Subject: Research rover for field mapping

Hello,

Our group studies how a vehicle can judge risk and plan its path on farm tracks and rough grass. We need a four-wheeled outdoor rover that carries our sensors. We expect to order two a year.

It should drive at 1.3 m/s or more, and map at about 0.5 m/s for 3 hours on one charge. It must climb and stand on 15° slopes, clear 100 mm stones, and turn round within a 3 m circle without tearing the turf, which also spoils our wheel odometry. It has to pass a 1.0 m gate, stay under 1.7 m long and 1.9 m high, and weigh no more than 120 kg before payload.

We supply the instruments:
- a lidar, 102 mm wide with M5 threads in its sides. Its scan plane must lie below 500 mm, with a clear half circle ahead
- a camera with a 1/4-20 socket, at least 900 mm up
- two satellite antennas, 138 mm across with 5/8-11 threads, above everything else and at least 600 mm apart
- a receiver, an inertial sensor, a radio stop and a 376 x 250 mm laptop

Leave 10 kg of payload for the top level, and somewhere in front to put down 2 kg of small things. We rearrange the instruments for each campaign.

The drive must stand rain and wet grass; the instruments go out only in dry weather. A stop button and the radio stop must each cut the drive, even with a broken wire, while the computers stay on. It may restart only after a deliberate reset. With the power off it must hold on the slope, yet we must be able to push it home. The battery should change without lifting the rover.

Our budget is about €20,000 each without instruments. There is no money for tooling.

Regards

**Design reasoning**

**What field and slope ask**

I design for 110 kg: 90 kg estimated, 10 kg payload and 10 kg reserve. A wheel then carries 110 × 9.81 / 4 = 270 N, and 810 N in a bump of three times that.

On 15° the weight pulls with 110 × 9.81 × sin 15° = 279 N. Soft grass adds about a tenth of the load on the ground, 104 N. With tyres of 203 mm radius that is 383 × 0.203 / 4 = 19.4 N m a wheel.

**Turning inside 3 m without scrubbing**

| Choice | Option | Result |
|---|---|---|
| Steering | Skid steering | Scrubs the turf; needs about 36 N m a wheel (grip 0.8) |
| | Front axle only | Same lock sweeps 3.5 m |
| | **Both axles** | Sweeps 2.5 m |
| Kingpin | Inboard of the tyre, 110 mm from its middle | 62 N m at the crank |
| | **Inside the rim, 50 mm from its middle** | 38 N m at the crank |
| Rack | Welded steel tube, 30 x 30 x 2 | 27 m weigh 48 kg; fixed layout |
| | **Slotted aluminium profile, 30 x 30** | 27 m weigh 22 kg; layout can change |

The wheelbase is 496 mm and the kingpins stand 500 mm apart. At 25° of crank the inner wheels turn 28.5° and the outer ones 14.3°, so all four roll about a point 0.71 m abreast of the middle. The deck's outer corner then runs on a radius of 1.26 m.

The price: with both axles turned the same way, the wheels of an axle aren't parallel. The rover can crab by only a few degrees.

**Steering torque at full lock**

Turning a standing tyre takes 0.8 × 270 N × √(160²/8 + 50²) mm = 16.3 N m. At full lock the inner wheel turns 1.96 times as fast as the crank and the outer one 0.36 times, so the crank needs 16.3 × 2.32 = 38 N m. The worm gearmotor gives 0.32 × 300 × 0.45 = 43 N m, and 80 N m at peak. The lower axle on a 15° slope needs about 56 N m, which takes the peak. The worm holds the angle without a brake.

Each crank moves two 14 mm tie rods with M8 ball ends. Opposite threads let a spanner set the toe in place. Two hardened 10 mm pins stop the crank at 25.5°. There the tyre's shoulder is 8 mm from the hull, which settles the hull's width at 250 mm. Packed mud will rub in that gap; the 3 m circle leaves room for an earlier stop, whose angle I have yet to work out.

**A wheel end that fits inside the rim**

The wheel disc is also the rim's outer flange, so the 177.8 mm bore stays open toward the hull. Two axle beams, 120 mm high over both, reach in and hold the knuckle between sealed 6004 bearings.

A 43:1 planetary gearbox lies in the knuckle, with its 200 W motor behind it. The drive gives 0.64 × 43 × 0.75 = 20.6 N m (rated 20), 40 N m at peak, and 3,000 / 43 = 70 rpm. The wheel runs on two 6205 bearings of its own, so the gearbox shaft carries torque only. A spring brake on each motor gives at least 0.5 × 43 = 21.5 N m at the wheel. A latching lever releases it for pushing. On a 15° slope that leaves up to 279 N for the pusher to hold, and levers forgotten there leave the stop without brakes. Before release, the latches must give way to one handle that frees all four brakes only while it is held.

The upper beam takes the wheel's push, 134.5 mm outboard of its post: 810 × 0.1345 = 109 N m. Its weakest section lies beside the 42 mm pilot bore, where two strips of 7 x 15 mm remain. If they carried it all, the stress would be 109,000 / 525 = 208 MPa. 6061-T6 yields near 276 MPa, but its fatigue strength is only about 97. Posts, lower beam and the gearbox over the bore share the load; how much must be worked out before release, and the beam thickened if that is too little. This is the first place to test.

**A dry hull with a battery that slides out**

The hull's walls are folded from 2 mm sheet and their seams are bedded in sealant. Hatch, floor and battery door close on 3 mm foam, squeezed to 2 mm by spacers. Rubber bellows close the tie-rod openings.

The 25.6 V, 30 Ah battery holds 768 Wh, or 256 W over 3 hours. I estimate 210 W at mapping speed: 75 W for instruments, 45 W for brakes and controls, 90 W for driving. It slides into a blind-mate socket from the rear, behind a door with six screws.

The stop button and the radio stop lie in both channels of a safety relay. It opens the drive contactor, the drivers' torque-off inputs and the brakes' supply. The instruments have their own branch.

**A rack that can be rearranged**

Shelves lie at 525, 775 and 1,150 mm, with a ledge in front at 745 mm. Most bars meet with an M8 screw in the bar's end, whose head sits in the next bar's slot; a 6.5 mm hole lets the key through. The profile's second moment is 27,000 mm⁴. The top level with laptop and payload weighs about 15 kg, so a bump puts 450 N on a 690 mm cross rail: 450 × 690 / 4 / 1,805 = 43 MPa.

The lidar hangs low before the base frame, a small cage carries the inertial sensor, and two masts raise the antennas.

**Two a year, no tooling**

The budget rules out castings and mouldings of our own. Every piece we make comes from bar, tube, plate, sheet or powder.

| Pieces | Material | Process |
|---|---|---|
| Rails, posts, masts, cage bars | aluminium 6063-T6 | sawn, drilled and tapped in a jig |
| Shelves, trays, splice plates | aluminium 5052-H32 | laser, some bent |
| Hull | aluminium 5052-H32 | laser, brake, powder coat; bends with an inside radius of one thickness |
| Beams, axle posts, knuckles, arms, wheel discs | aluminium 6061-T6 | milled, anodised |
| Hubs, housings, rim barrels | aluminium 6061-T6 | turned; barrels from stock tube |
| Axles, kingpins | steel C45 | turned, zinc plated |
| Cranks | steel C45 | milled, keyway broached, zinc plated |
| Gaskets | foam | laser |
| Interface box and lid | PA12 | powder printing |

Gearmotors, drivers, battery, tyres, bearings, switchgear, corner brackets and cube connectors are bought.

**Leads across the pivots**

Each wheel drive has one hybrid cable. It hangs in a half loop between the motor and an elbow gland in the hull's side, both pointing to the rover's end, so steering bends it gently. Heavy leads lie between battery tray and side walls.

**Assembly and service**

1. Build both axle frames and set them into the right hull side. Add battery tray, electronics, left side, end walls and lid.
2. Fit knuckles and kingpins, and join the tie rods to the arms. Set the toe, wire the drives, then close hatch and floor.
3. Bolt on base frame, lidar and deck. Raise the posts and build the rack level by level from below: rails, then the shelf with its instruments. The lowest side rails are tightened before brackets cover their key holes.
4. Add ledge, masts, cage and radio tray, then wheels and battery.

The units over the battery come out upward through the hatch. The deck's cross rails leave only 86 mm above it, so this is tight work.

**Check against the brief**

- Speed 1.3 m/s: met, 7.31 rad/s × 0.203 m = 1.48 m/s.
- 3 hours: to be tested; about 3.7 by estimate.
- Climb 15°: not shown; 19.4 of 20 N m rated is too thin for an estimated weight. More weight, softer ground or slipping upper wheels take the peak. Either a heat sum shows that the motors bear it for a whole climb, or the gearing must be lower, for which the speed leaves room. Grip to be tested. Standing there: brakes met, 14 N m needed of 21.5. Tipping to be tested: with the centre of mass about 0.5 m up, its line shifts 134 mm of the 248 available.
- Stones of 100 mm: met, 123 mm under the floor's breather.
- 3 m circle: met, 2.5 m. Turf and odometry: to be tested.
- Gate 1.0 m: met, 858 mm over the antennas and at most about 905 mm over the tyres, with both axles at full lock the same way.
- Length and height: met, 1,475 of 1,700 and 1,690 of 1,900 mm.
- 120 kg: to be weighed. The estimate is 90 kg and could prove 10 kg low.
- Lidar: met, plane at about 440 mm (limit 500), clear to about 100° each side. Beyond that, risers, brackets and leads cast shadows.
- Camera: met, 1,057 mm (at least 900). Antennas: met, 720 mm apart (at least 600) and topmost.
- 10 kg on top: met for the rails, 43 MPa where 6063-T6 yields at about 170; the shelf's sag between them is to be tested. So is the sway of the rack, which has no diagonals.
- Ledge, 2 kg: met for its front rail when spread out, 59 × 690 / 4 / 1,805 = 6 MPa in a bump. The sheet's free rear edge and the splice plates' grip still need a sum.
- Rearranging: met along the slots; a shelf at a new level needs new key holes in the posts.
- Rain and wet grass: to be tested. The stop and reset contacts behind their panel need a cover, which isn't in the model yet.
- Stops and reset: to be tested on stands.
- Pushing home: missed. The wheels run free, but the worms hold the steering at its last angle, so a rover that dies in a turn can only be pushed along that curve. No rover may go out until both steering drives can be turned by hand from outside the closed hull and the single held handle has replaced the latching brake levers. Two things have to be worked out. Each worm needs a sealed hand shaft, whose straight way out is blocked by a wheel driver in front and by the isolator behind. The handle needs a pull that one hand can hold, and four release cables that follow the steered knuckles clear of the tyres. The model has neither yet.
- Battery change on its wheels: met, 160 x 60 mm through a rear opening of 168 x 66 mm.
- €20,000: not costed; parts, machining and assembly must be priced before the order. Stock profile, laser-cut sheet and bought drives serve it.

design.py (build123d, millimetres) builds the pieces and their assembly, and ends with product, the parts list, where each made piece names the folder of its shop programs. Its other words: bodies: what moves as one, the first standing still; joins: how the copies of a body hold; joints: a tree, each at 0 in the pose drawn; loops: pins that close a linkage; rolls: how it runs on the floor; cables: drawn only; order: each copy with the way it comes from, and how far; show: about six seconds of the product at work; along: threaded on before the wire is fixed; bends: pressed aside as the other moves; carries: the load of its use; yearly: how many are made in a year; spec: the ratings, loads, sizes and flows of such a product; drives: what moves each axis; tools: tool points with their payload. Part 1 of 5:

FILE: design.py
"""Four-wheel-steered field rover with a three-level sensor rack. X is forward, Y left, Z up."""
import math
from collections import defaultdict
from contextlib import contextmanager

from build123d import *


# ---- Slotted profile 30 x 30, slot 8, core for M8
BAR = 30
HALF_BAR = BAR / 2
BAR_CORNER = 2
SLOT = 8.2
LIP = 2.1
CAVITY = 16.5
CORE = 11
CORE_HOLE = 6.8
WEB = 1.6
VOID, VOID_PITCH = 3.9, 23.2
END_THREAD = 20  # M8 in a bar's end, for a centre screw whose head lies in the next bar's slot
NUT_TURN = 90  # a hammer nut drops into the slot and turns across it
KEY_HOLE = 6.5  # lets the hexagon key through to that head
CAP_T = 2
GUSSET, GUSSET_WALL, GUSSET_CHEEK = 28, 3.5, 3
CUBE_WALL, CUBE_BORE, COVER_PEG, COVER_PEG_AT = 3.5, 17, 3, -9.5
PLATE_L, PLATE_T = 60, 4
CLEAR = {3: 3.4, 4: 4.5, 5: 5.5, 6: 6.6, 8: 9}  # ISO 273, medium
SINK = 2.24  # ISO 10642 countersink, in diameters
WASHERS = {6: (6.4, 17, 3), 8: (8.4, 23, 4)}  # DIN 6340
SHEET = 2
THIN_SHEET = 1.5

# ---- Running gear
AXLE_X = 248
AXLE_Z = 203
KINGPIN_Y = 250
STEER_RANGE, STEER_STOP = 25, 25.5  # at the crank; at 25 the wheels turn 28.5 and 14.3, about a point abreast of the middle
PAYLOAD = 10  # kg on the top shelf, an estimate
WHEEL_TURN, HUB_TURN = {1: 94, -1: 8}, {1: 274, -1: 98}
TYRE_TURN = 6.5

# ---- Wheel; lengths along the axle count outward from the kingpin
TYRE_R, TYRE_W, TYRE_MID = 203, 160, 50
TYRE_LUGS, BEAD_W = 15, 9
BEAD_D, RIM_W = 202.4, 140  # standard rim 8 x 5.50
SEAT_W, SEAT_TAPER = 14, 5  # its bead seats
TOE_D = BEAD_D - 2 * SEAT_W * math.tan(math.radians(SEAT_TAPER))
RIM_D, RIM_FLANGE_T = 220, 4
RIM_TUBE, WELL_D, WELL_SLOPE = (203.2, 177.8), 183, 30  # stock tube 8 x 1/2 inch, whose bore stays as drawn
WELL_IN = SEAT_W + (TOE_D - WELL_D) / 2 / math.tan(math.radians(WELL_SLOPE))  # from an end of the barrel to the well's floor
RIM_PILOT, RIM_PILOT_L, RIM_TAP = 179, 4, 14
RIM_END = TYRE_MID + RIM_W / 2
RIM_SCREW_R, RIM_SCREWS = 95, 6
RIM_FLANGE_SCREWS = 12  # hold the thin inner flange against the tyre's pressure
VALVE_R, VALVE_ANGLE, VALVE_HOLE = 77, 150, 22
VALVE_PORT, VALVE_SINK, VALVE_IN = 10.5, 12.5, 38
DISC_T, DISC_RIM_T = 8, 6
DISC_GROOVE_R, DISC_GROOVE_W, DISC_GROOVE_DEPTH = 75, 20, 5
DISC_BACK = RIM_END + DISC_RIM_T - DISC_T
WHEEL_SCREW_R, WHEEL_SCREWS = 55, 4
BOSS_D, BOSS_H = 85, 16
HUB_D, HUB_T, HUB_RECESS = 128, 12, 76
HUB_HOLE_R, HUB_HOLES = 18, 8  # one takes the dowel, the others screws
DOWEL_HOLE = 5.05
DOWEL_D, DOWEL_L = 5, 12
PILOT_PLAY = 0.05  # of a spigot; twice this on the large ones
GRIP, PIN_GRIP = 0.02, 0.03  # interference of outer rings and dowels, and of the stop pins; all go in with retaining compound
EDGE = 0.5  # lead-in chamfer

# ---- Wheel end
WHEEL_BEARING = (25, 52, 15)  # 6205-2RS
WHEEL_SEAT = WHEEL_BEARING[1] - GRIP  # N7
AXLE_SEAT = WHEEL_BEARING[0] + GRIP / 2  # k6
SEAL = (30, 47, 7)
SPACER_D, SPACER_L = 31, 10
KNUCKLE_BACK, KNUCKLE_FACE = -22, 58
BEAM_GAP, KNUCKLE_PLAY = 90, 0.1
KNUCKLE_H = BEAM_GAP - KNUCKLE_PLAY  # over its lands
KNUCKLE_W, KNUCKLE_D, KNUCKLE_BLEND, KNUCKLE_CORNER = 42, 64, 9, 4
LAND_D, LAND_H = 28, 1  # the knuckle bears on the pivot bearings' inner rings only
KNUCKLE_BORE, KNUCKLE_TAP = 53, 17
SPIGOT_L, SPIGOT_BORE = 6, 47.5
SPIGOT_D = WHEEL_SEAT - 2 * PILOT_PLAY  # lets the bearing unit centre itself on the drive shaft
GEARBOX_FACE, GEARBOX_WALL = 46, 6
GEARBOX_D, GEARBOX_L, GEARBOX_PILOT, GEARBOX_SCREW_R = 52, 72, 28, 20
MOTOR_D, MOTOR_L = 80, 46
BRAKE_D, BRAKE_L, BRAKE_LEVER_L = 50, 26, 70
ENCODER_D, ENCODER_L = 40, 15
DRIVE_SHAFT_D, DRIVE_SHAFT_L, CARRIER = 14, 48, (30, 6)
DRIVE_KEY, DRIVE_KEY_AT = (5, 32, 3, 2.3), 30  # DIN 6885: width, length, depth in the shaft and in the hub
INNER_BEARING = KNUCKLE_FACE + SPIGOT_L
OUTER_BEARING = INNER_BEARING + WHEEL_BEARING[2] + SPACER_L
BEARING_END = OUTER_BEARING + WHEEL_BEARING[2]
HOUSING_D, HOUSING_L, HOUSING_FLANGE_D, HOUSING_FLANGE_T = 62, 54, 88, 8
HOUSING_SCREW_R, HOUSING_SCREW_ANGLE = 37, 20
AXLE_START, AXLE_LAND = 59, 10
AXLE_FLANGE_D, AXLE_FLANGE_T, AXLE_PILOT = 44, 8, 4
AXLE_L = BEARING_END + AXLE_LAND + AXLE_FLANGE_T - AXLE_START
AXLE_KEYED, AXLE_HOLLOW = 36, 20
CIRCLIP_GROOVE, CIRCLIP_SLOT, CIRCLIP_T = 23.9, 1.3, 1.2  # DIN 471, 25 x 1.2

# ---- Axle frames and steering
PIVOT_BEARING = (20, 42, 12)  # 6004-2RS
PIVOT_SEAT = PIVOT_BEARING[1] - GRIP
KINGPIN_HEAD_D, KINGPIN_HEAD_T, KINGPIN_SEAT, KINGPIN_PLAY = 26, 3, 16, 0.04
KINGPIN_L = PIVOT_BEARING[2] + KINGPIN_SEAT
KINGPIN_HOLLOW, KINGPIN_GROOVE, LOCK_SCREW_Z, LOCK_SCREW_L = (12, 24), (17, 6), 36, 12
KINGPIN_GROOVE_AT = BEAM_GAP / 2 + PIVOT_BEARING[2] - LOCK_SCREW_Z
BEAM_W, BEAM_T, BEAM_SHOULDER = 56, 15, 36
BEAM_DOWEL, BEAM_DOWEL_DEPTH = (6, 20), 12  # one in each end of a post keeps the two beams' bearings in line
BEAM_WINDOW_W = 34
UPPER_WINDOWS = [(-176, 88), (176, 88), (-79, 48), (79, 48)]  # middle and length
LOWER_WINDOWS = [(-176, 88), (176, 88), (0, 60)]
DRIVER_WAY = 9  # lets a driver through the lower beam to the steering drive's screws
AXLE_POST_T, AXLE_POST_WINDOW, AXLE_POST_SCREW, AXLE_POST_TAP = 15, 34, 18, 20
ARM_T, ARM_Z, ARM_FOOT, ARM_END_R, ARM_ROOT, ARM_HEEL = 12, 35, 23, 11, 4, 12
ARM_SCREWS, ARM_FOOT_END = (15, 31), 38
ARM_DOWEL, ARM_DOWEL_AT, ARM_DOWEL_DEPTH = (6, 20), -15, 12
ARM_REACH, ARM_INSET = 74, 42
CRANK_R, CRANK_SPREAD, CRANK_NECK = 62, 30, 22
CRANK_HUB_D, CRANK_HUB_L, CRANK_BLEND = 34, 36, 7
CRANK_Z = ARM_Z - ARM_T / 2  # its underside, over the axle
STOP_PIN_D, STOP_PIN_L, STOP_PIN_R = 10, 30, 32  # ISO 8734
STOP_PIN_ANGLE = STEER_STOP + math.degrees(math.asin((CRANK_NECK + STOP_PIN_D) / 2 / STOP_PIN_R))
WORM_BOX, WORM_PILOT, WORM_RECESS, WORM_SCREWS = (100, 100, 71), 42, (36, 8), (36, 84)  # worm box of size 40
WORM_OFFSET, WORM_AXIS_Z, WORM_TUNNEL_D = 40, WORM_BOX[2] / 2, 62
WORM_STAGE, WORM_MOTOR_D, WORM_MOTOR_L = (56, 40), 60, 100  # the planetary first stage, and the motor
WORM_SLEEVE_X = WORM_BOX[0] / 2 + WORM_STAGE[1] + WORM_MOTOR_L - 20
STEER_SHAFT_D, STEER_KEY = 20, (6, 32, 3.5, 2.8)
SENSOR_D, SENSOR_H, SENSOR_SCREW_R = 36, 16, 24
MAGNET, MAGNET_STUD, MAGNET_GAP = (10, 5), 8, 1  # the holder's flats and height; its M6 stud; the air under the sensor
ROD_D, ROD_L, ROD_THREAD, ROD_FLATS = 14, 120, 18, (12, 12)
BALL_D, BALL_W, EYE_D, EYE_W, STUD_L = 15.88, 12, 24, 9, 42  # rod end M8, ISO 12240-4
JAM_NUT_T, BALL_WASHER = 4, (8.4, 16, 1.6)  # ISO 4035, ISO 7089
ROD_Z = ARM_Z + ARM_T / 2 + BALL_W / 2
ROD_SLANT = math.atan2(ARM_REACH - CRANK_R, KINGPIN_Y - ARM_INSET - CRANK_SPREAD)
ROD_SPAN = (ARM_REACH - CRANK_R) / math.sin(ROD_SLANT)  # from ball to ball

# ---- Hull
HULL_L = 714
HULL_W = 250
HULL_BOTTOM, HULL_TOP = 130, 375
HULL_LIP = 1
HULL_FLANGE = 22
AXLE_POST_Y = HULL_W / 2 - SHEET - AXLE_POST_T / 2
SEAM_IN = 13
SEAM_X, SEAM_Y = HULL_L / 2 - SEAM_IN, HULL_W / 2 - SEAM_IN
FLOOR_SEAM_X, FLOOR_SEAM_Y, END_SEAM_Z = (-325, -195, -65, 65, 195, 325), (-55, 55), (175, 330)
FRAME_SCREW_X, LID_SCREW_Y = (-340, -110, 110, 340), (-80, 0, 80)
HATCH, HATCH_OPENING, HATCH_SCREWS_X, HATCH_SCREW_Y = (664, 242), (616, 194), (-320, -192, -64, 64, 192, 320), 109
DOOR, DOOR_OPENING, DOOR_Z, DOOR_SCREWS = (210, 104), (168, 66), 190, (190, 85)
BREATHER_AT, BREATHER_HOLE = (300, 0), 12.2  # M12
SEAM_HOLE, FRAME_HOLE = 5, 7  # M4 and M6, with room for the scatter of the bends
SIDE_HOLE = (-83, 292, 8)
BEAM_PORT = (BEAM_W + 1.5, BEAM_T + 1.5)
BOOT_COLLAR_D, BOOT_COLLAR_BORE, BOOT_COLLAR_FLANGE, BOOT_COLLAR_L = 42, 38, (49, 3), 10
ROD_PORT, ROD_PORT_AT = BOOT_COLLAR_D + 0.4, 61  # amid the rod's swing
CUFF_L, CUFF_T, CUFF_IN, FOLDS, FOLD_DEPTH, FOLD_PITCH = 8, 2, 1, 3, 8, 6  # each half of a bellows
CLIP_W, CLIP_T, SQUEEZE = 6, 0.6, 0.2
SIDE_SCREW = (-83, 150)
DRIVE_GLAND = (AXLE_X + 40, 325)
GLAND_HOLE = 16.2  # M16
WHEEL_LEAD_D = 9
ELBOW_R, ELBOW_CAP = 30, 16  # the side glands' bend and cap nut
GASKET_T, GASKET_GAP, GASKET_OUT, GASKET_IN = 3, 2, (710, 246), (670, 206)
GASKET_SPACER = (4.3, 8, GASKET_GAP)  # the covers' screws clamp these, so the foam is squeezed by a third
BONDED_SEAL, BONDED_LIP = (6, 8.6, 1), (4.9, 0.15)  # M4: the steel ring; the lip's bore and how far it stands proud
BEAD, CORNER_SEAL = 3, (10, 25, 12)  # sealant
CLINCH_HOLE, STANDOFF_HOLE, STANDOFF_L = 5.4, 4.2, 8
FLOOR_Z = HULL_BOTTOM + SHEET
WALL_FOOT, WALL_TOP = FLOOR_Z + GASKET_GAP, HULL_TOP - THIN_SHEET

# ---- Base electrics
BATTERY, BATTERY_RUNNER, BATTERY_RUNNER_Y = (540, 160, 60), (10, 4.5), 72
BATTERY_NOSE, BATTERY_NOSE_Z = (14, 60, 24), 24
BATTERY_FUSE, BATTERY_FUSE_AT, BATTERY_GRIP = (24, 24, 14), (56, 40), (70, 20, 30)
BATTERY_PAD, BATTERY_PAD_Y, BATTERY_PAD_GAP = (20, 150, 6), 28, 4  # plate and door squeeze the foam by a third
BATTERY_SOCKET, BATTERY_SOCKET_SCREWS = (36, 80, 40), [(4, -30), (4, 30)]
BATTERY_TRAY_Z = AXLE_Z - BEAM_GAP / 2
BATTERY_Z = BATTERY_TRAY_Z + THIN_SHEET
BATTERY_BACK = SHEET - HULL_L / 2
BATTERY_SOCKET_AT = (BATTERY_BACK + BATTERY[0] + BATTERY_SOCKET[0] / 2, 0)
BATTERY_PLAY, BATTERY_TRAY_SCREW_Y, BATTERY_TRAY_WINDOW, BATTERY_TRAY_LOW = 1, 60, (46, 96), 20
ELECTRONICS, ELECTRONICS_SCREWS_X, ELECTRONICS_SCREW_Y = (320, 204), (-152, 0, 152), 94
ELECTRONICS_Z = BATTERY_Z + BATTERY[2] + BATTERY_PAD_GAP
UNIT_FOOT_T = 3
CONTROLLER_AT = (70, 39)
CONTROLLER, CONTROLLER_HOLES, BOARD_T, BOARD_HOLE = (140, 100), (130, 90), 1.6, 3.2
CONTROLLER_PLUGS = {"supply": (60, 28), "contactor": (60, 10), "front bus": (60, -9), "front sensor": (60, -29),
                    "stop": (-60, 26), "rear bus": (-60, 2), "rear sensor": (-60, -26), "host": (-45, -42)}
WHEEL_DRIVER, WHEEL_DRIVER_Z, WHEEL_DRIVER_SCREWS = (140, 84, 26), {1: 300, -1: 197}, (126, 70)  # on the front wall: for the front and the rear wheels
STEER_DRIVER, STEER_DRIVER_AT, STEER_DRIVER_SCREWS = (70, 90, 20), (-105, -37), (56, 76)
SAFETY_RELAY, SAFETY_RELAY_AT, SAFETY_RELAY_SCREWS = (50, 90, 36), (-30, 37), (36, 76)
SHUNT, SHUNT_AT, SHUNT_SCREWS = (90, 70, 26), (100, -47), (76, 56)
CONTACTOR_D, CONTACTOR_H, CONTACTOR_AT, CONTACTOR_SCREWS = 44, 46, (-20, -50), 58
FUSE_BLOCK, FUSE_BLOCK_AT, FUSE_BLOCK_SCREWS = (72, 70, 22), (-18, 296), (88, 60)
FUSE_FLANGE, FUSE_COVER_H, FUSE_COVER_SCREWS = (100, 84, 4), 14, [(0, -27), (0, 27)]
ISOLATOR, ISOLATOR_AT, ISOLATOR_SCREWS, ISOLATOR_HOLE = (52, 52, 30), (68, 286), 38, 22
CHARGE_AT, CHARGE_HOLE = (68, 342), 20.2  # GX20
REAR_GLANDS_Y, REAR_GLANDS_Z = (-80, -48, -16), 352

# ---- Base frame and deck
BASE_L, BASE_W = 780, 340
BASE_Y = BASE_W / 2 - HALF_BAR
BASE_X = BASE_L / 2 - HALF_BAR
BASE_Z = HULL_TOP + HALF_BAR
RISER_L = 60
RISER_X = (-BASE_X, -80, 228, BASE_X)
DECK_L, DECK_W = 1200, 750
DECK_Y = DECK_W / 2 - HALF_BAR
DECK_Z = HULL_TOP + BAR + RISER_L + HALF_BAR
DECK_TOP = DECK_Z + HALF_BAR
END_X = DECK_L / 2 + HALF_BAR
CROSS_L = DECK_W - 2 * BAR
NOSE_RAIL_L = DECK_L / 2 - BASE_L / 2

# ---- Rack
RACK_L = 660
POST_X = RACK_L / 2 - HALF_BAR
SIDE_L = RACK_L - 2 * BAR
LOWER_Z, MIDDLE_Z, TOP_Z = 525, 775, 1150  # tops of the shelf rails
LEDGE_Z = MIDDLE_Z - BAR
LEDGE_L = 155
POST_L = TOP_Z - DECK_TOP
SPLICE_Z = 735
SHELF_T = THIN_SHEET
MESH_PITCH, MESH_HOLE = 20, 14
SHELF_MESH, LEDGE_MESH = (29, 33), (5, 33)
POST_NOTCH = BAR + 1
SHELF_SCREW_PITCH = 100
SHELF_SCREW_X = [SHELF_SCREW_PITCH * k - 280 for k in range(6)]
SHELF_SCREW_Y = [SHELF_SCREW_PITCH * k for k in range(-3, 4)]
LEDGE_SCREWS_X, LEDGE_SCREWS_Y = 40, (-200, 200)
MAST_L, MAST_FOOT = 600, 988
MAST_X = -POST_X - BAR
MAST_TOP = MAST_FOOT + MAST_L
MAST_PLATE_OUT, MAST_PLATES_IN = 1062, (1009, 1103)
BALL_HEAD_D, BALL_HEAD_H = 28, 40
ADAPTER_D, ADAPTER_T, ADAPTER_STUD, ADAPTER_STUD_L = 34, 10, 15.875, 15  # 5/8-11 UNC
ADAPTER_RELIEF, ADAPTER_THREAD = (12.8, 4), 14
ANTENNA_D, RADOME_D, ANTENNA_H, ANTENNA_BOSS, ANTENNA_PLUG = 138, 124, 52, (50, 14), (33, -32)

# ---- Cage and its box
CAGE_BACK, CAGE_FRONT, CAGE_W, CAGE_TOP = 565, 805, 280, 672
CAGE_SILL_X = CAGE_BACK
CAGE_Y = CAGE_W / 2 - HALF_BAR
CAGE_BACK_X, CAGE_FRONT_X = CAGE_BACK + HALF_BAR, CAGE_FRONT - HALF_BAR
CAGE_FLOOR_Z = DECK_TOP + BAR
CAGE_BOTTOM_L = CAGE_FRONT - BAR - CAGE_SILL_X - HALF_BAR
CAGE_TOP_L = CAGE_FRONT - CAGE_BACK - 2 * BAR
CAGE_CROSS_L = CAGE_W - 2 * BAR
CAGE_FRONT_L = CAGE_TOP - CAGE_FLOOR_Z - BAR
CAGE_BACK_L = CAGE_FRONT_L - BAR
CAGE_FLOOR, CAGE_FLOOR_X, CAGE_FLOOR_SCREWS = (146, 278), 699, 100
BOX, BOX_X, BOX_WALL, BOX_CORNER, BOX_LID_H = (158, 200, 44), 677, 3, 5, 20
BOX_FEET, BOX_SCREWS, BOX_BOSS = (80, 140), (144, 186), 10
BOX_LID_HOLE = 3.8  # M3, with room for the scatter of two prints
BOX_SOCKETS_X, BOX_FUSE_X, BOX_SOCKETS_Z = (17, 37), 57, 21
SOCKET_HOLE, FUSE_HOLE, GROMMET_HOLE = 8.2, 12.5, 12
BOX_GROMMETS_Y, BOX_GROMMETS_Z = (-70, -40, -10), 35
INTERFACE, INTERFACE_HOLES, INTERFACE_Z = (70, 56), (60, 46), 10
INTERFACE_PLUGS = {"supply": (-10, -21), "sockets": (10, -21), "sensor": (10, 21), "data": (-10, 21)}
IMU, IMU_AT, IMU_SCREWS, IMU_PLATE = (45, 58, 37), (-35, 10), (34, 46), (68, 76)
SUB_D_AT, SUB_D_SCREWS, SUB_D_CUT, SUB_D_BODY, SUB_D_HOLE = (56, -20), 25, (20.5, 11.4), (19.3, 10.7), 3.2  # D-sub 9, shell size E
JACK_D, JACK_L, JACK_FLATS, JACK_PITCH = 2.85, 8, 4.75, 0.635  # 4-40 UNC
PILOT_HOLE = 2.3  # for 2.9 tapping screws

# ---- Instruments
LIDAR, LIDAR_X, LIDAR_Z, LIDAR_HOOD = (104, 102, 88), 449, 322, (68, 88, 58)
LIDAR_ARM_L, LIDAR_SCREWS_X, LIDAR_HEAD_HOLE, LIDAR_RAIL_SCREW_Y = 75, (412, 448), 10, 35
LIDAR_ARM_Y = LIDAR[1] / 2 + HALF_BAR
LIDAR_ARM_Z = HULL_TOP - HALF_BAR
LIDAR_PLUGS_X, LIDAR_PLUGS_Y = 423, (-25, 25)
CAMERA, CAMERA_STUB_L, CAMERA_COLLAR_T, LENS = (25, 44, 58), 30, 4, (35, 50)
LENS_MOUNT = (25.4, 4)  # C-mount, 1-32 UN
LAPTOP, LAPTOP_AT, LAPTOP_LEAN, LAPTOP_LID, LAPTOP_HINGE_Z = (376, 250, 19), (-2, 112), 14, (260, 7), 17
PAD, LAPTOP_PADS, RADIO_PADS_Y = (50, 25, 5), (280, 180), (-225, -90)
HOLDER_L, HOLDER_AT, HOLDER_STUB_L, HOLDER_STUB_X = 110, (-5, -310), 28, 15
SADDLE, SADDLE_AT = (56, 20, 12), (-172, -358)
RECEIVER, RECEIVER_AT, RECEIVER_SCREWS = (195, 200, 72), (-141, 160), (140, 140)
RECEIVER_FOOT, RECEIVER_GROOVE_PITCH = (60, 16, 20), 25
SLEEVE, SLEEVE_AT = (362, 270, 24), (54, -185)
CONVERTER, CONVERTER_AT, CONVERTER_SCREWS = (115, 115, 36), (-71, -232), (100, 100)
CONVERTER_SOCKETS, CONVERTER_BOSS = [(-3, -10), (-3, 9)], (-18, 14)
SPLITTER, SPLITTER_AT, SPLITTER_SCREWS = (90, 90, 36), (83, -245), (76, 76)
SPLITTER_SOCKETS = [(-29, 15), (-12, 15), (12, 25), (26, 12)]
SUPPLY, SUPPLY_AT, SUPPLY_SCREWS = (115, 180, 100), (138, 240), (80, 140)
PLUG_D, PLUG_H = 12, 42
RADIO, RADIO_AT = (66, 240, 62), (-629, -180)
TRAY, TRAY_EDGE, TRAY_AT, TRAY_STUBS_Y, TRAY_STUB_L = (80, 320), 26, (-629, -155), (-262, -132), 50
SWITCH_PANEL, SWITCH_PANEL_AT, SWITCH_FLANGE = (146, 66), (-120, 483), 64
SWITCH_SCREWS_Y, STOP_AT, RESET_AT, BUTTON_HOLE = (-97, -69), (-428, 495), (-506, 480), 22.3
COLLAR_H, MUSHROOM = 11, (30, 5, 12)

X, Y, Z = Vector(1, 0, 0), Vector(0, 1, 0), Vector(0, 0, 1)
UP, DOWN = (Align.CENTER, Align.CENTER, Align.MIN), (Align.CENTER, Align.CENTER, Align.MAX)
CUT = Mode.SUBTRACT
SIDES = (-1, 1)


def polar(radius, angle):
    return radius * math.cos(math.radians(angle)), radius * math.sin(math.radians(angle))


def ring(radius, count, start=0):
    return [polar(radius, start + 360 * k / count) for k in range(count)]


def corners(size, middle=(0, 0)):
    return [(middle[0] + a * size[0] / 2, middle[1] + b * size[1] / 2) for a in SIDES for b in SIDES]


def diagonal(size, middle=(0, 0)):
    return corners(size, middle)[::3]


def half_section(points):
    """The sketch that a turned piece is revolved from: (radius, z) points."""
    with BuildSketch(Plane.XZ) as sketch:
        Polygon(*points, align=None)
    return sketch.sketch


def flange(edge, out, up, reach, t):
    """Section of a square bend (inside radius t) and its flange. It leaves the flat at edge, on the inner face."""
    with BuildSketch(Plane(edge, x_dir=out, z_dir=out.cross(up))) as sketch:
        with Locations((0, t)):
            Circle(2 * t)
            Circle(t, mode=CUT)
            Rectangle(2 * t, 2 * t, align=(Align.MIN, Align.MAX), mode=Mode.INTERSECT)
        with Locations((t, t)):
            Rectangle(t, reach - 2 * t, align=(Align.MIN, Align.MIN))
    return sketch.sketch


# ======== Bars of slotted profile, along z from 0

def profile_section():
    shoulder = CAVITY / 2 + WEB / math.sqrt(2)
    floor = CORE / 2 - WEB / math.sqrt(2)
    half = [(HALF_BAR, SLOT / 2), (HALF_BAR - LIP, SLOT / 2), (HALF_BAR - LIP, CAVITY / 2), (shoulder, CAVITY / 2), (CORE / 2, floor)]
    with BuildSketch() as sketch:
        RectangleRounded(BAR, BAR, BAR_CORNER)
        with PolarLocations(0, 4):
            Polygon(*half, *[(x, -y) for x, y in reversed(half)], align=None, mode=CUT)
        with GridLocations(VOID_PITCH, VOID_PITCH, 2, 2):
            Rectangle(VOID, VOID, mode=CUT)
        Circle(CORE_HOLE / 2, mode=CUT)
    return sketch.sketch


def slotted_bar(length, ends=0, holes_x=(), holes_y=(), d=KEY_HOLE):
    """ends: 1 taps the end at z = 0, 2 both. Cross holes run along x or y, at these distances from the middle."""
    with BuildPart() as bar:
        extrude(profile_section(), amount=length)
        if ends:
            Cylinder(4, length if length < 3 * END_THREAD and ends == 2 else END_THREAD, align=UP, mode=CUT)
        if ends == 2:
            with Locations((0, 0, length)):
                Cylinder(4, END_THREAD, align=DOWN, mode=CUT)
        for places, turn in ((holes_x, (0, 90, 0)), (holes_y, (90, 0, 0))):
            if places:
                with Locations(*[(0, 0, length / 2 + p) for p in places]):
                    Cylinder(d / 2, BAR, rotation=turn, mode=CUT)
    return bar.part


def make_base_rail():
    return slotted_bar(BASE_L - 2 * BAR, 2, holes_x=RISER_X[1:3])


def make_base_cross_rail():
    return slotted_bar(BASE_W, 0, (-BASE_Y, BASE_Y), (-BASE_Y, BASE_Y))


def make_riser():
    return slotted_bar(RISER_L, 2)


def make_deck_cross_rail():
    return slotted_bar(CROSS_L, 2, (-BASE_Y, BASE_Y), (-BASE_Y, BASE_Y))


def make_deck_rail():
    return slotted_bar(DECK_L, 2, (-POST_X, POST_X), RISER_X)


def make_nose_rail():
    return slotted_bar(NOSE_RAIL_L, 2)


def make_front_rail():
    return slotted_bar(DECK_W, 0, holes_y=(-DECK_Y, -BASE_Y, BASE_Y, DECK_Y))


def make_tail_rail():
    return slotted_bar(DECK_W, 0, TRAY_STUBS_Y, (-DECK_Y, DECK_Y))


def make_post():
    def level(*tops):
        return [z - HALF_BAR - DECK_TOP - POST_L / 2 for z in tops]
    return slotted_bar(POST_L, 1, level(LOWER_Z, LEDGE_Z, MIDDLE_Z, TOP_Z), level(LOWER_Z, MIDDLE_Z, TOP_Z))


def make_side_rail():
    return slotted_bar(SIDE_L, 2)


def make_top_side_rail():
    return slotted_bar(SIDE_L, 2, holes_y=(0,))


def make_cross_rail():
    return slotted_bar(CROSS_L, 2)


def make_camera_rail():
    return slotted_bar(CROSS_L, 2, holes_x=(0,))


def make_camera_stub():
    return slotted_bar(CAMERA_STUB_L, 2)


def make_ledge_rail():
    return slotted_bar(LEDGE_L, 0, holes_y=(LEDGE_L / 2 - HALF_BAR,))


def make_mast():
    return slotted_bar(MAST_L, 1)


def make_holder_rail():
    return slotted_bar(HOLDER_L, 2)


def make_holder_stub():
    return slotted_bar(HOLDER_STUB_L)


def make_tray_stub():
    return slotted_bar(TRAY_STUB_L, 2)


def make_lidar_rail():
    return slotted_bar(2 * LIDAR_ARM_Y + BAR, 0, (-LIDAR_RAIL_SCREW_Y, LIDAR_RAIL_SCREW_Y), (-LIDAR_ARM_Y, LIDAR_ARM_Y), CLEAR[6])


def make_lidar_arm():
    places = [x - BASE_L / 2 for x in LIDAR_SCREWS_X]
    with BuildPart() as arm:
        add(slotted_bar(LIDAR_ARM_L, 1, holes_y=[p - LIDAR_ARM_L / 2 for p in places], d=CLEAR[5]))
        with BuildSketch(Plane.XZ.offset(HALF_BAR)):  # the screws' heads pass the lips and bear on the slot's floor
            with Locations(*[(0, p) for p in places]):
                Circle(LIDAR_HEAD_HOLE / 2)
        extrude(amount=-LIP, mode=CUT)
    return arm.part


def make_cage_sill():
    return slotted_bar(CAGE_W, 0, holes_y=(-CAGE_Y, CAGE_Y))


def make_cage_bottom_bar():
    return slotted_bar(CAGE_BOTTOM_L, 2)


def make_cage_top_bar():
    return slotted_bar(CAGE_TOP_L, 2)


def make_cage_cross_bar():
    return slotted_bar(CAGE_CROSS_L, 2)


def make_cage_front_post():
    return slotted_bar(CAGE_FRONT_L, 2)


def make_cage_back_post():
    return slotted_bar(CAGE_BACK_L, 2)


# ======== Plates and shelves

def flat_plate(size, t, radius, holes):
    """holes: (diameter, places) pairs."""
    with BuildPart() as plate:
        with BuildSketch():
            RectangleRounded(*size, radius)
            for d, places in holes:
                with Locations(*places):
                    Circle(d / 2, mode=CUT)
        extrude(amount=t)
    return plate.part


def make_mast_plate():
    return flat_plate((PLATE_L, BAR), PLATE_T, 2, [(CLEAR[6], [(-HALF_BAR, 0), (HALF_BAR, 0)])])


def make_splice_plate():
    return flat_plate((PLATE_L, BAR - 2), PLATE_T, 2, [(CLEAR[6], [(-HALF_BAR, 0), (0, 0), (HALF_BAR, 0)])])


CAGE_FLOOR_HOLES = corners((CAGE_FLOOR_SCREWS, 2 * CAGE_Y))


def make_cage_floor():
    return flat_plate(CAGE_FLOOR, SHEET, 3, [(CLEAR[5], CAGE_FLOOR_HOLES), (CLINCH_HOLE, corners(BOX_FEET, (BOX_X - CAGE_FLOOR_X, 0)))])


def make_sensor_plate():
    return flat_plate(IMU_PLATE, PLATE_T, 3, [(CLEAR[3], corners(IMU_SCREWS))])


def perforated(size, mesh, holes, notch=0):
    """A panel with square perforations, which are left out beside its screw holes."""
    screws = [(d, p) for d, places in holes for p in places]
    grid = [(MESH_PITCH * (i - (mesh[0] - 1) / 2), MESH_PITCH * (j - (mesh[1] - 1) / 2)) for i in range(mesh[0]) for j in range(mesh[1])]
    free = [g for g in grid if all(max(abs(g[0] - p[0]), abs(g[1] - p[1])) > MESH_HOLE / 2 + d / 2 + 1.5 for d, p in screws)]
    with BuildPart() as panel:
        with BuildSketch(mode=Mode.PRIVATE) as flat:
            Rectangle(*size)
            if notch:
                with Locations(*corners(size)):
                    Rectangle(2 * notch, 2 * notch, mode=CUT)
            fillet(flat.vertices(), 1.5)
            for d, places in holes:
                with Locations(*places):
                    Circle(d / 2, mode=CUT)
        squares = [Wire.make_polygon(corners((MESH_HOLE, MESH_HOLE), g)[k] for k in (0, 1, 3, 2)) for g in free]
        extrude(Face(flat.face().outer_wire(), flat.face().inner_wires() + squares), amount=SHELF_T, dir=Z, clean=False)
    return panel.part


def shelf_screws(way=1):
    return [(way * x, s * DECK_Y) for s in SIDES for x in SHELF_SCREW_X] + [(s * POST_X, y) for s in SIDES for y in SHELF_SCREW_Y]


LOWER_SHELF_HOLES = diagonal(CONVERTER_SCREWS, CONVERTER_AT) + diagonal(SPLITTER_SCREWS, SPLITTER_AT) + corners(SUPPLY_SCREWS, SUPPLY_AT)
MIDDLE_SHELF_HOLES = corners(RECEIVER_SCREWS, RECEIVER_AT)
TOP_SHELF_HOLES = [(HOLDER_AT[0] + s * (HOLDER_L / 2 + HALF_BAR), HOLDER_AT[1]) for s in SIDES]
LEDGE_HOLES = [(LEDGE_SCREWS_X - LEDGE_L / 2, s * DECK_Y) for s in SIDES] + [(LEDGE_L / 2 - HALF_BAR, y) for y in LEDGE_SCREWS_Y]


def make_lower_shelf():
    return perforated((RACK_L, DECK_W), SHELF_MESH, [(CLEAR[5], shelf_screws()), (CLEAR[4], LOWER_SHELF_HOLES)], POST_NOTCH)


def make_middle_shelf():
    return perforated((RACK_L, DECK_W), SHELF_MESH, [(CLEAR[5], shelf_screws()), (CLEAR[4], MIDDLE_SHELF_HOLES)], POST_NOTCH)


def make_top_shelf():
    return perforated((RACK_L, DECK_W), SHELF_MESH, [(CLEAR[5], shelf_screws(-1)), (CLEAR[8], TOP_SHELF_HOLES)], POST_NOTCH)


def make_ledge_shelf():
    return perforated((LEDGE_L - 1, DECK_W), LEDGE_MESH, [(CLEAR[5], LEDGE_HOLES)])


def make_radio_tray():
    """Its rear edge and its left end are turned up."""
    rear, left = 2 * SHEET - TRAY[0] / 2, TRAY[1] / 2 - 2 * SHEET
    with BuildPart() as tray:
        with Locations((rear, left)):
            Box(TRAY[0] - 2 * SHEET, TRAY[1] - 2 * SHEET, SHEET, align=(Align.MIN, Align.MAX, Align.MIN))
        extrude(flange((rear, -2 * SHEET, SHEET), -X, Z, TRAY_EDGE, SHEET), amount=left, both=True)
        extrude(flange((2 * SHEET, left, SHEET), Y, Z, TRAY_EDGE, SHEET), amount=-rear, both=True)
        with Locations(*[(-END_X - TRAY_AT[0], y - TRAY_AT[1]) for y in TRAY_STUBS_Y]):
            Hole(CLEAR[8] / 2)
    return tray.part


def make_switch_panel():
    """Its face lies on z = 0; x runs rearward from the cross rail, y is up."""
    length, height = SWITCH_PANEL
    with BuildPart() as panel:
        with BuildSketch() as flat:
            with Locations((2 * PLATE_T, 0)):
                Rectangle(length - 2 * PLATE_T, height, align=(Align.MIN, Align.CENTER))
            fillet(flat.vertices().group_by(Axis.X)[-1], 8)
            with Locations(*[(-BASE_L / 2 - x, z - SWITCH_PANEL_AT[1]) for x, z in (STOP_AT, RESET_AT)]):
                Circle(BUTTON_HOLE / 2, mode=CUT)
        extrude(amount=PLATE_T)
        extrude(flange((2 * PLATE_T, 0, PLATE_T), -X, Z, SWITCH_FLANGE, PLATE_T), amount=height / 2, both=True)
        with BuildSketch(Plane.YZ):
            with Locations(*[(DECK_Z - SWITCH_PANEL_AT[1], y - SWITCH_PANEL_AT[0]) for y in SWITCH_SCREWS_Y]):
                Circle(CLEAR[6] / 2)
        extrude(amount=PLATE_T, mode=CUT)
    return panel.part


# ======== Hull

RISER_KEYS_X = [s * x for x in RISER_X[1:3] for s in SIDES]  # key holes under the inner risers' screws
WALL_LOW, WALL_HIGH = WALL_FOOT + 2 * SHEET - AXLE_Z, WALL_TOP - 2 * SHEET - AXLE_Z  # where the walls' bends begin, over the axles


def make_hull_side():
    """Its outer face lies on z = 0, the flanges with press nuts point to +z; y is the height over the axles."""
    length, low, high = HULL_L - 6 * SHEET, WALL_LOW, WALL_HIGH
    with BuildPart() as side:
        with BuildSketch():
            with Locations((0, low)):
                Rectangle(length, high - low, align=(Align.CENTER, Align.MIN))
            with Locations((-SIDE_HOLE[0], SIDE_HOLE[1] - AXLE_Z)):
                Circle(SIDE_HOLE[2] / 2, mode=CUT)
            with Locations((-SIDE_SCREW[0], SIDE_SCREW[1] - AXLE_Z)):
                Circle(CLINCH_HOLE / 2, mode=CUT)
            for s in SIDES:  # the axle's openings
                with Locations((s * AXLE_X, 0)):
                    with GridLocations(0, BEAM_GAP + BEAM_T, 1, 2):
                        RectangleRounded(*BEAM_PORT, 1, mode=CUT)
                    with GridLocations(2 * AXLE_POST_SCREW, 2 * AXLE_POST_SCREW, 2, 2):
                        Circle(CLEAR[6] / 2, mode=CUT)
                with Locations((s * (AXLE_X - ROD_PORT_AT), ROD_Z)):
                    Circle(ROD_PORT / 2, mode=CUT)
                with Locations((s * DRIVE_GLAND[0], DRIVE_GLAND[1] - AXLE_Z)):
                    Circle(GLAND_HOLE / 2, mode=CUT)
        extrude(amount=SHEET)
        extrude(flange((0, high, 0), Y, -Z, (BASE_W - HULL_W) / 2 + SHEET, SHEET), amount=length / 2, both=True)
        extrude(flange((0, low, SHEET), -Y, Z, HULL_FLANGE, SHEET), amount=length / 2 - SHEET, both=True)
        for s in SIDES:
            extrude(flange((s * length / 2, (low + high) / 2, SHEET), s * X, Z, HULL_FLANGE, SHEET), amount=(high - low) / 2 - 2 * SHEET, both=True)
        with Locations(*[(x, high + 2 * SHEET, HULL_W / 2 - BASE_Y) for x in (*FRAME_SCREW_X, *RISER_KEYS_X)]):
            Cylinder(FRAME_HOLE / 2, 4 * SHEET, rotation=(90, 0, 0), mode=CUT)
        with Locations(*[(x, low - 2 * SHEET, SEAM_IN) for x in FLOOR_SEAM_X]):
            Cylinder(CLINCH_HOLE / 2, 4 * SHEET, rotation=(90, 0, 0), mode=CUT)
        with Locations(*[(0, z - AXLE_Z, SEAM_IN) for z in END_SEAM_Z]):
            Cylinder(CLINCH_HOLE / 2, HULL_L, rotation=(0, 90, 0), mode=CUT)
    return side.part


FLOOR_SEAM = [(x, s * SEAM_Y) for x in FLOOR_SEAM_X for s in SIDES] + [(s * SEAM_X, y) for y in FLOOR_SEAM_Y for s in SIDES]
END_SEAM = [(s * SEAM_Y, z) for z in END_SEAM_Z for s in SIDES]
LID_HOLES = [(s * SEAM_X, y) for s in SIDES for y in LID_SCREW_Y]
FRAME_HOLES = [(x, s * BASE_Y) for s in SIDES for x in FRAME_SCREW_X]
HATCH_SEAM = [(x, s * HATCH_SCREW_Y) for x in HATCH_SCREWS_X for s in SIDES] + [(s * HATCH_SCREWS_X[-1], 0) for s in SIDES]
DOOR_SEAM = corners(DOOR_SCREWS) + [(0, s * DOOR_SCREWS[1] / 2) for s in SIDES]
DOOR_HOLES = [(y, DOOR_Z + z) for y, z in DOOR_SEAM]
FUSE_HOLES = corners(FUSE_BLOCK_SCREWS, FUSE_BLOCK_AT)
DRIVER_HOLES = [spot for z in WHEEL_DRIVER_Z.values() for spot in corners(WHEEL_DRIVER_SCREWS, (0, z))]
ISOLATOR_HOLES = diagonal((ISOLATOR_SCREWS, ISOLATOR_SCREWS), ISOLATOR_AT)


def end_wall(holes, openings=()):
    """Its outer face lies on z = 0, the flanges point to +z; y is the height over the axles.
    holes: (diameter, places) pairs; openings: (size, place) pairs."""
    with BuildPart() as wall:
        with BuildSketch():
            with Locations((0, WALL_LOW)):
                Rectangle(HULL_W + 2 * HULL_LIP, WALL_HIGH - WALL_LOW, align=(Align.CENTER, Align.MIN))
            for d, places in [(SEAM_HOLE, END_SEAM), *holes]:
                with Locations(*[(y, z - AXLE_Z) for y, z in places]):
                    Circle(d / 2, mode=CUT)
            for size, (y, z) in openings:
                with Locations((y, z - AXLE_Z)):
                    RectangleRounded(*size, 3, mode=CUT)
        extrude(amount=SHEET)
        extrude(flange((0, WALL_HIGH, SHEET), Y, Z, HULL_FLANGE, SHEET), amount=HULL_W / 2 - 1.5 * SHEET, both=True)
        extrude(flange((0, WALL_LOW, SHEET), -Y, Z, HULL_FLANGE, SHEET), amount=HULL_W / 2 - HULL_FLANGE - HULL_LIP, both=True)
        with Locations(*[(y, WALL_TOP - AXLE_Z, SEAM_IN) for y in LID_SCREW_Y], *[(y, WALL_FOOT - AXLE_Z, SEAM_IN) for y in FLOOR_SEAM_Y]):
            Cylinder(CLINCH_HOLE / 2, 4 * SHEET, rotation=(90, 0, 0), mode=CUT)
    return wall.part


def make_front_wall():
    return end_wall([(CLEAR[4], DRIVER_HOLES)])


def make_rear_wall():
    holes = [(CLEAR[4], ISOLATOR_HOLES), (ISOLATOR_HOLE, [ISOLATOR_AT]), (CHARGE_HOLE, [CHARGE_AT]), (CLINCH_HOLE, DOOR_HOLES + FUSE_HOLES),
             (GLAND_HOLE, [(y, REAR_GLANDS_Z) for y in REAR_GLANDS_Y])]
    return end_wall(holes, [(DOOR_OPENING, (0, DOOR_Z)), ((FUSE_BLOCK[0] + 1, FUSE_BLOCK[1] + 1), FUSE_BLOCK_AT)])


def make_hull_floor():
    """A plain cover, which carries only the breather."""
    return flat_plate((HULL_L, HULL_W + 2 * HULL_LIP), SHEET, 3, [(SEAM_HOLE, FLOOR_SEAM), (BREATHER_HOLE, [BREATHER_AT])])


def make_hull_lid():
    """The frame round the hatch. It is bedded in sealant, and the base frame's screws pass through it."""
    keys = [(x, s * BASE_Y) for x in RISER_X[1:3] for s in SIDES]
    with BuildPart() as lid:
        add(flat_plate((HULL_L, BASE_W), THIN_SHEET, 3, [(SEAM_HOLE, LID_HOLES), (FRAME_HOLE, FRAME_HOLES + keys), (CLINCH_HOLE, HATCH_SEAM)]))
        with BuildSketch():
            RectangleRounded(*HATCH_OPENING, 4)
        extrude(amount=THIN_SHEET, mode=CUT)
    return lid.part


def make_hatch():
    """Over the controller, the switchgear and both steering drives."""
    return flat_plate(HATCH, THIN_SHEET, 4, [(SEAM_HOLE, HATCH_SEAM)])


def make_battery_door():
    return flat_plate(DOOR, SHEET, 4, [(SEAM_HOLE, DOOR_SEAM)])


def foam_gasket(outside, inside, seam):
    with BuildPart() as gasket:
        with BuildSketch():
            RectangleRounded(*outside, 4)
            RectangleRounded(*inside, 4, mode=CUT)
            with Locations(*seam):
                Circle(GASKET_SPACER[1] / 2 - 0.2, mode=CUT)  # holds its spacer captive
        extrude(amount=GASKET_T)
    return gasket.part


def make_floor_gasket():
    return foam_gasket(GASKET_OUT, GASKET_IN, FLOOR_SEAM)


def make_hatch_gasket():
    return foam_gasket(HATCH, HATCH_OPENING, HATCH_SEAM)


def make_door_gasket():
    return foam_gasket(DOOR, DOOR_OPENING, DOOR_SEAM)


def make_battery_pad():
    return flat_plate(BATTERY_PAD[:2], BATTERY_PAD[2], 3, [])


def side_frame(hand):
    return Plane((0, hand * HULL_W / 2, AXLE_Z), x_dir=hand * X, z_dir=-hand * Y).location


def end_frame(end):
    return Plane((end * HULL_L / 2, 0, AXLE_Z), x_dir=-end * Y, z_dir=-end * X).location


def hull_corner(level, hand):
    """Inside the front wall. level: 1 at the top, -1 at the foot."""
    return Vector(HULL_L / 2 - SHEET, hand * (HULL_W / 2 + level * SHEET), WALL_TOP if level > 0 else WALL_FOOT)


def make_corner_seal(level, hand):
    """The sealant that fills the gap where the bends of a side and of an end wall run out."""
    with BuildPart() as seal:
        Box(*CORNER_SEAL, align=[Align.MAX if way > 0 else Align.MIN for way in (1, hand, level)])
        for sheet in (side_frame(hand) * make_hull_side(), end_frame(1) * make_front_wall()):
            add(Pos(-hull_corner(level, hand)) * sheet, mode=CUT)
    return seal.part


def make_beam_seal():
    """The sealant that fills a beam's port and stands as a bead outside it."""
    with BuildPart() as seal:
        with BuildSketch():
            RectangleRounded(BEAM_W + 2 * BEAD, BEAM_T + 2 * BEAD, BEAD)
        extrude(amount=BEAD)
        with BuildSketch():
            RectangleRounded(*BEAM_PORT, 1)
        extrude(amount=-SHEET)
        Box(BEAM_W, BEAM_T, 2 * BEAD, mode=CUT)
    return seal.part


def make_boot_collar():
    """Its flange lies outside the wall, on z = 0; the bellows sits on its spigot, toward +z."""
    spigot, bore, rim, end = BOOT_COLLAR_D / 2, BOOT_COLLAR_BORE / 2, BOOT_COLLAR_FLANGE[0] / 2, SHEET + BOOT_COLLAR_L
    with BuildPart() as collar:
        revolve(half_section([(bore, -BOOT_COLLAR_FLANGE[1]), (rim - EDGE, -BOOT_COLLAR_FLANGE[1]), (rim, EDGE - BOOT_COLLAR_FLANGE[1]), (rim, 0),
                              (spigot, 0), (spigot, end - 1), (spigot - 1, end), (bore, end)]), Axis.Z)
    return collar.part


BATTERY_TRAY_HOLES = corners((2 * AXLE_X, 2 * BATTERY_TRAY_SCREW_Y))
BATTERY_SOCKET_HOLES = [(BATTERY_SOCKET_AT[0] + x, y) for x, y in BATTERY_SOCKET_SCREWS]
ELECTRONICS_HOLES = [(x, s * ELECTRONICS_SCREW_Y) for x in ELECTRONICS_SCREWS_X for s in SIDES]
CONTACTOR_FOOT = [(s * CONTACTOR_SCREWS / 2, 0) for s in SIDES]
UNIT_HOLES = (diagonal(STEER_DRIVER_SCREWS, STEER_DRIVER_AT) + diagonal(SAFETY_RELAY_SCREWS, SAFETY_RELAY_AT) + diagonal(SHUNT_SCREWS, SHUNT_AT)
              + [(CONTACTOR_AT[0] + x, CONTACTOR_AT[1]) for x, _ in CONTACTOR_FOOT])

def make_battery_tray():
    """The channel that the battery slides in. It lies on both lower beams, and its lips carry the electronics plate."""
    t, back, front = THIN_SHEET, BATTERY_BACK + 1, AXLE_X + BEAM_W / 2
    middle, half_x, half_y = (back + front) / 2, (front - back) / 2, BATTERY[1] / 2 + BATTERY_PLAY
    wall = ELECTRONICS_Z - BATTERY_TRAY_Z - 2 * t
    with BuildPart() as tray:
        with BuildSketch():
            with Locations((middle, 0)):
                Rectangle(2 * half_x, 2 * (half_y - t))
            with GridLocations(2 * AXLE_X, 0, 2, 1):  # under the steering drives' screws
                RectangleRounded(*BATTERY_TRAY_WINDOW, 4, mode=CUT)
            for d, places in ((CLINCH_HOLE, BATTERY_TRAY_HOLES), (CLEAR[4], BATTERY_SOCKET_HOLES)):
                with Locations(*places):
                    Circle(d / 2, mode=CUT)
        extrude(amount=t)
        for s in SIDES:
            extrude(flange((middle, s * (half_y - t), t), s * Y, Z, wall, t), amount=half_x, both=True)
            extrude(flange((0, s * (half_y + t), wall), Z, s * Y, ELECTRONICS[1] / 2 - half_y, t), amount=ELECTRONICS[0] / 2, both=True)
        with Locations((ELECTRONICS[0] / 2 + 10, 0, BATTERY_TRAY_LOW)):  # the socket's leads cross here
            Box(half_x, ELECTRONICS[1], wall, align=(Align.MIN, Align.CENTER, Align.MIN), mode=CUT)
        with Locations(*[(x, y, wall) for x, y in ELECTRONICS_HOLES]):
            Cylinder(CLINCH_HOLE / 2, 2 * t, align=UP, mode=CUT)
    return tray.part


def make_electronics_plate():
    return flat_plate(ELECTRONICS, SHEET, 4, [(SEAM_HOLE, ELECTRONICS_HOLES), (CLINCH_HOLE, UNIT_HOLES), (STANDOFF_HOLE, corners(CONTROLLER_HOLES, CONTROLLER_AT))])


# ======== Axle frames and steering

BEAM_SCREWS = corners((2 * AXLE_POST_SCREW, 2 * AXLE_POST_Y))
BEAM_DOWELS = [(0, s * AXLE_POST_Y) for s in SIDES]
STOP_PINS = [polar(STOP_PIN_R, s * STOP_PIN_ANGLE) for s in SIDES]


def beam_outline():
    with BuildSketch() as sketch:
        SlotCenterToCenter(2 * KINGPIN_Y, BEAM_W)
    return sketch.sketch


def axle_beam(windows):
    """Along x; the face toward the knuckles lies on z = 0, the beam below it."""
    with BuildPart() as beam:
        extrude(beam_outline(), amount=-BEAM_T)
        with BuildSketch():
            for middle, length in windows:
                with Locations((middle, 0)):
                    SlotOverall(length, BEAM_WINDOW_W)
            with Locations(*[(b, a) for a, b in BEAM_SCREWS]):
                Circle(CLEAR[6] / 2)
            with Locations(*[(b, a) for a, b in BEAM_DOWELS]):
                Circle((BEAM_DOWEL[0] + GRIP) / 2)
        extrude(amount=-BEAM_T, mode=CUT)
        with GridLocations(2 * KINGPIN_Y, 0, 2, 1):
            CounterBoreHole(BEAM_SHOULDER / 2, PIVOT_SEAT / 2, PIVOT_BEARING[2])
            CounterSinkHole(BEAM_SHOULDER / 2, PIVOT_SEAT / 2 + EDGE, counter_sink_angle=90)
    return beam.part


def make_lower_beam():
    with BuildPart() as beam:
        add(axle_beam(LOWER_WINDOWS))
        with Locations(*corners(WORM_SCREWS[::-1])):
            Hole(DRIVER_WAY / 2)
        with GridLocations(2 * BATTERY_TRAY_SCREW_Y, 0, 2, 1):
            Hole(CLEAR[4] / 2)
    return beam.part


def make_upper_beam():
    with BuildPart() as beam:
        add(axle_beam(UPPER_WINDOWS))
        Hole(WORM_PILOT / 2)
        with Locations(*corners(WORM_SCREWS[::-1])):
            Hole(CLEAR[6] / 2)
        with Locations(*[(b, a) for a, b in STOP_PINS]):
            Hole((STOP_PIN_D - PIN_GRIP) / 2)
    return beam.part


def make_axle_post():
    with BuildPart() as post:
        Box(BEAM_W, BEAM_GAP, AXLE_POST_T, align=DOWN)
        Hole(AXLE_POST_WINDOW / 2)
        with GridLocations(2 * AXLE_POST_SCREW, 2 * AXLE_POST_SCREW, 2, 2):
            Hole(3)
        for s in SIDES:
            with Locations(Plane((0, s * BEAM_GAP / 2, -AXLE_POST_T / 2), x_dir=X, z_dir=s * Y)):
                with GridLocations(2 * AXLE_POST_SCREW, 0, 2, 1):
                    Cylinder(3, AXLE_POST_TAP, align=DOWN, mode=CUT)
                Cylinder((BEAM_DOWEL[0] - GRIP) / 2, BEAM_DOWEL_DEPTH, align=DOWN, mode=CUT)
    return post.part


HOUSING_HOLES = [polar(HOUSING_SCREW_R, 90 * a + b * HOUSING_SCREW_ANGLE) for a in SIDES for b in SIDES]
GEARBOX_HOLES = ring(GEARBOX_SCREW_R, 4, 45)


def knuckle_outline():
    with BuildSketch() as sketch:
        RectangleRounded(KNUCKLE_W, KNUCKLE_H, KNUCKLE_CORNER)
        Circle(KNUCKLE_D / 2)
        fillet([v for v in sketch.vertices() if abs(math.hypot(v.X, v.Y) - KNUCKLE_D / 2) < 0.01 and abs(v.Y) > 1], KNUCKLE_BLEND)
    return sketch.sketch


def knuckle_land():
    """Its chamfer leads the knuckle in between the beams."""
    with BuildPart() as land:
        Cylinder(LAND_D / 2, LAND_H, align=DOWN)
        chamfer(land.edges().group_by(Axis.Z)[-1], EDGE)
    return land.part


def make_knuckle():
    """The axle runs along z and the kingpin along y."""
    spigot, bore = SPIGOT_D / 2, KNUCKLE_BORE / 2
    with BuildPart() as knuckle:
        with BuildSketch(Plane.XY.offset(KNUCKLE_BACK)):
            add(knuckle_outline())
        extrude(amount=KNUCKLE_FACE - KNUCKLE_BACK)
        for s in SIDES:
            with Locations(Plane((0, s * KNUCKLE_H / 2, 0), x_dir=X, z_dir=s * Y)):
                Box(KNUCKLE_W, 3 * KNUCKLE_FACE, LAND_H, align=DOWN, mode=CUT)
                add(knuckle_land())
        revolve(half_section([(0, KNUCKLE_FACE), (spigot, KNUCKLE_FACE), (spigot, INNER_BEARING - 0.3), (spigot - 0.3, INNER_BEARING), (0, INNER_BEARING)]), Axis.Z)
        revolve(half_section([(0, KNUCKLE_BACK), (bore + EDGE, KNUCKLE_BACK), (bore, KNUCKLE_BACK + EDGE), (bore, GEARBOX_FACE),
                              (GEARBOX_PILOT / 2, GEARBOX_FACE), (GEARBOX_PILOT / 2, GEARBOX_FACE + GEARBOX_WALL),
                              (SPIGOT_BORE / 2, GEARBOX_FACE + GEARBOX_WALL), (SPIGOT_BORE / 2, INNER_BEARING), (0, INNER_BEARING)]), Axis.Z, mode=CUT)
        with Locations(*[(x, y, GEARBOX_FACE) for x, y in GEARBOX_HOLES]):
            Cylinder(CLEAR[4] / 2, GEARBOX_WALL, align=UP, mode=CUT)
        with Locations(*[(x, y, KNUCKLE_FACE) for x, y in HOUSING_HOLES]):
            Cylinder(3, KNUCKLE_TAP, align=DOWN, mode=CUT)
        Cylinder(PIVOT_BEARING[0] / 2, KNUCKLE_H, rotation=(90, 0, 0), mode=CUT)
        with GridLocations(0, 2 * LOCK_SCREW_Z, 1, 2):  # the lock screws go in on the side away from the arm
            Cylinder(3, KNUCKLE_W, rotation=(0, 90, 0), mode=CUT)
        for s in SIDES:
            with Locations(Plane((0, s * KNUCKLE_H / 2, 0), z_dir=s * Y)):
                Cone(PIVOT_BEARING[0] / 2, PIVOT_BEARING[0] / 2 + 0.3, 0.3, align=DOWN, mode=CUT)
            with Locations(*[Plane((s * KNUCKLE_W / 2, ARM_Z, along), z_dir=s * X) for along in ARM_SCREWS]):
                Cylinder(3, KNUCKLE_TAP, align=DOWN, mode=CUT)
            with Locations(Plane((s * KNUCKLE_W / 2, ARM_Z, ARM_DOWEL_AT), z_dir=s * X)):
                Cylinder((ARM_DOWEL[0] - GRIP) / 2, ARM_DOWEL_DEPTH, align=DOWN, mode=CUT)
    return knuckle.part


def arm_outline():
    """x runs from the kingpin toward the other axle, y outward along the wheel's axle."""
    root, back = KNUCKLE_W / 2, KNUCKLE_W / 2 + ARM_FOOT
    ball = Vector(ARM_REACH, -ARM_INSET)

    def tangent(point, way):
        reach = Vector(point) - ball
        return ball + reach.normalized().rotate(Axis.Z, way * math.degrees(math.acos(ARM_END_R / reach.length))) * ARM_END_R

    heel, throat = (root + ARM_HEEL, KNUCKLE_BACK), (back, ARM_ROOT)
    with BuildSketch() as sketch:
        with BuildLine():
            Polyline(tangent(throat, -1), throat, (back, ARM_FOOT_END), (root, ARM_FOOT_END), (root, KNUCKLE_BACK), heel, tangent(heel, 1))
            ThreePointArc(tangent(heel, 1), ball + X * ARM_END_R, tangent(throat, -1))
        make_face()
        fillet([sketch.vertices().sort_by_distance(corner)[0] for corner in (throat, heel)], 6)
        fillet([v for v in sketch.vertices() if v.Y > ARM_FOOT_END - 1 or v.X < root + 1], 2)
    return sketch.sketch


def make_steering_arm():
    with BuildPart() as arm:
        extrude(arm_outline(), amount=ARM_T / 2, both=True)
        with Locations((ARM_REACH, -ARM_INSET)):
            Hole(4)
        with Locations(*[(KNUCKLE_W / 2, along, 0) for along in ARM_SCREWS]):
            Cylinder(CLEAR[6] / 2, 2 * ARM_FOOT + 1, rotation=(0, 90, 0), mode=CUT)
        with Locations(Plane((KNUCKLE_W / 2, ARM_DOWEL_AT, 0), z_dir=X)):
            Cylinder((ARM_DOWEL[0] + PILOT_PLAY) / 2, ARM_DOWEL_DEPTH, align=UP, mode=CUT)
    return arm.part


def crank_outline():
    with BuildSketch() as sketch:
        Circle(CRANK_HUB_D / 2)
        Rectangle(CRANK_R, CRANK_NECK, align=(Align.MIN, Align.CENTER))
        with Locations((CRANK_R, 0)):
            RectangleRounded(2 * ARM_END_R, 2 * (CRANK_SPREAD + ARM_END_R), CRANK_BLEND - 1)
        fillet([v for v in sketch.vertices() if abs(abs(v.Y) - CRANK_NECK / 2) < 0.01], CRANK_BLEND)
    return sketch.sketch


def make_crank():
    with BuildPart() as crank:
        extrude(crank_outline(), amount=ARM_T)
        Cylinder(CRANK_HUB_D / 2, CRANK_HUB_L, align=UP)
        with Locations((0, 0, CRANK_HUB_L)):
            CounterSinkHole(STEER_SHAFT_D / 2, STEER_SHAFT_D / 2 + EDGE, counter_sink_angle=90)
        Box(STEER_SHAFT_D / 2 + STEER_KEY[3], STEER_KEY[0], CRANK_HUB_L, align=(Align.MIN, Align.CENTER, Align.MIN), mode=CUT)
        with Locations(*[(CRANK_R, s * CRANK_SPREAD) for s in SIDES]):
            Hole(4)
    return crank.part
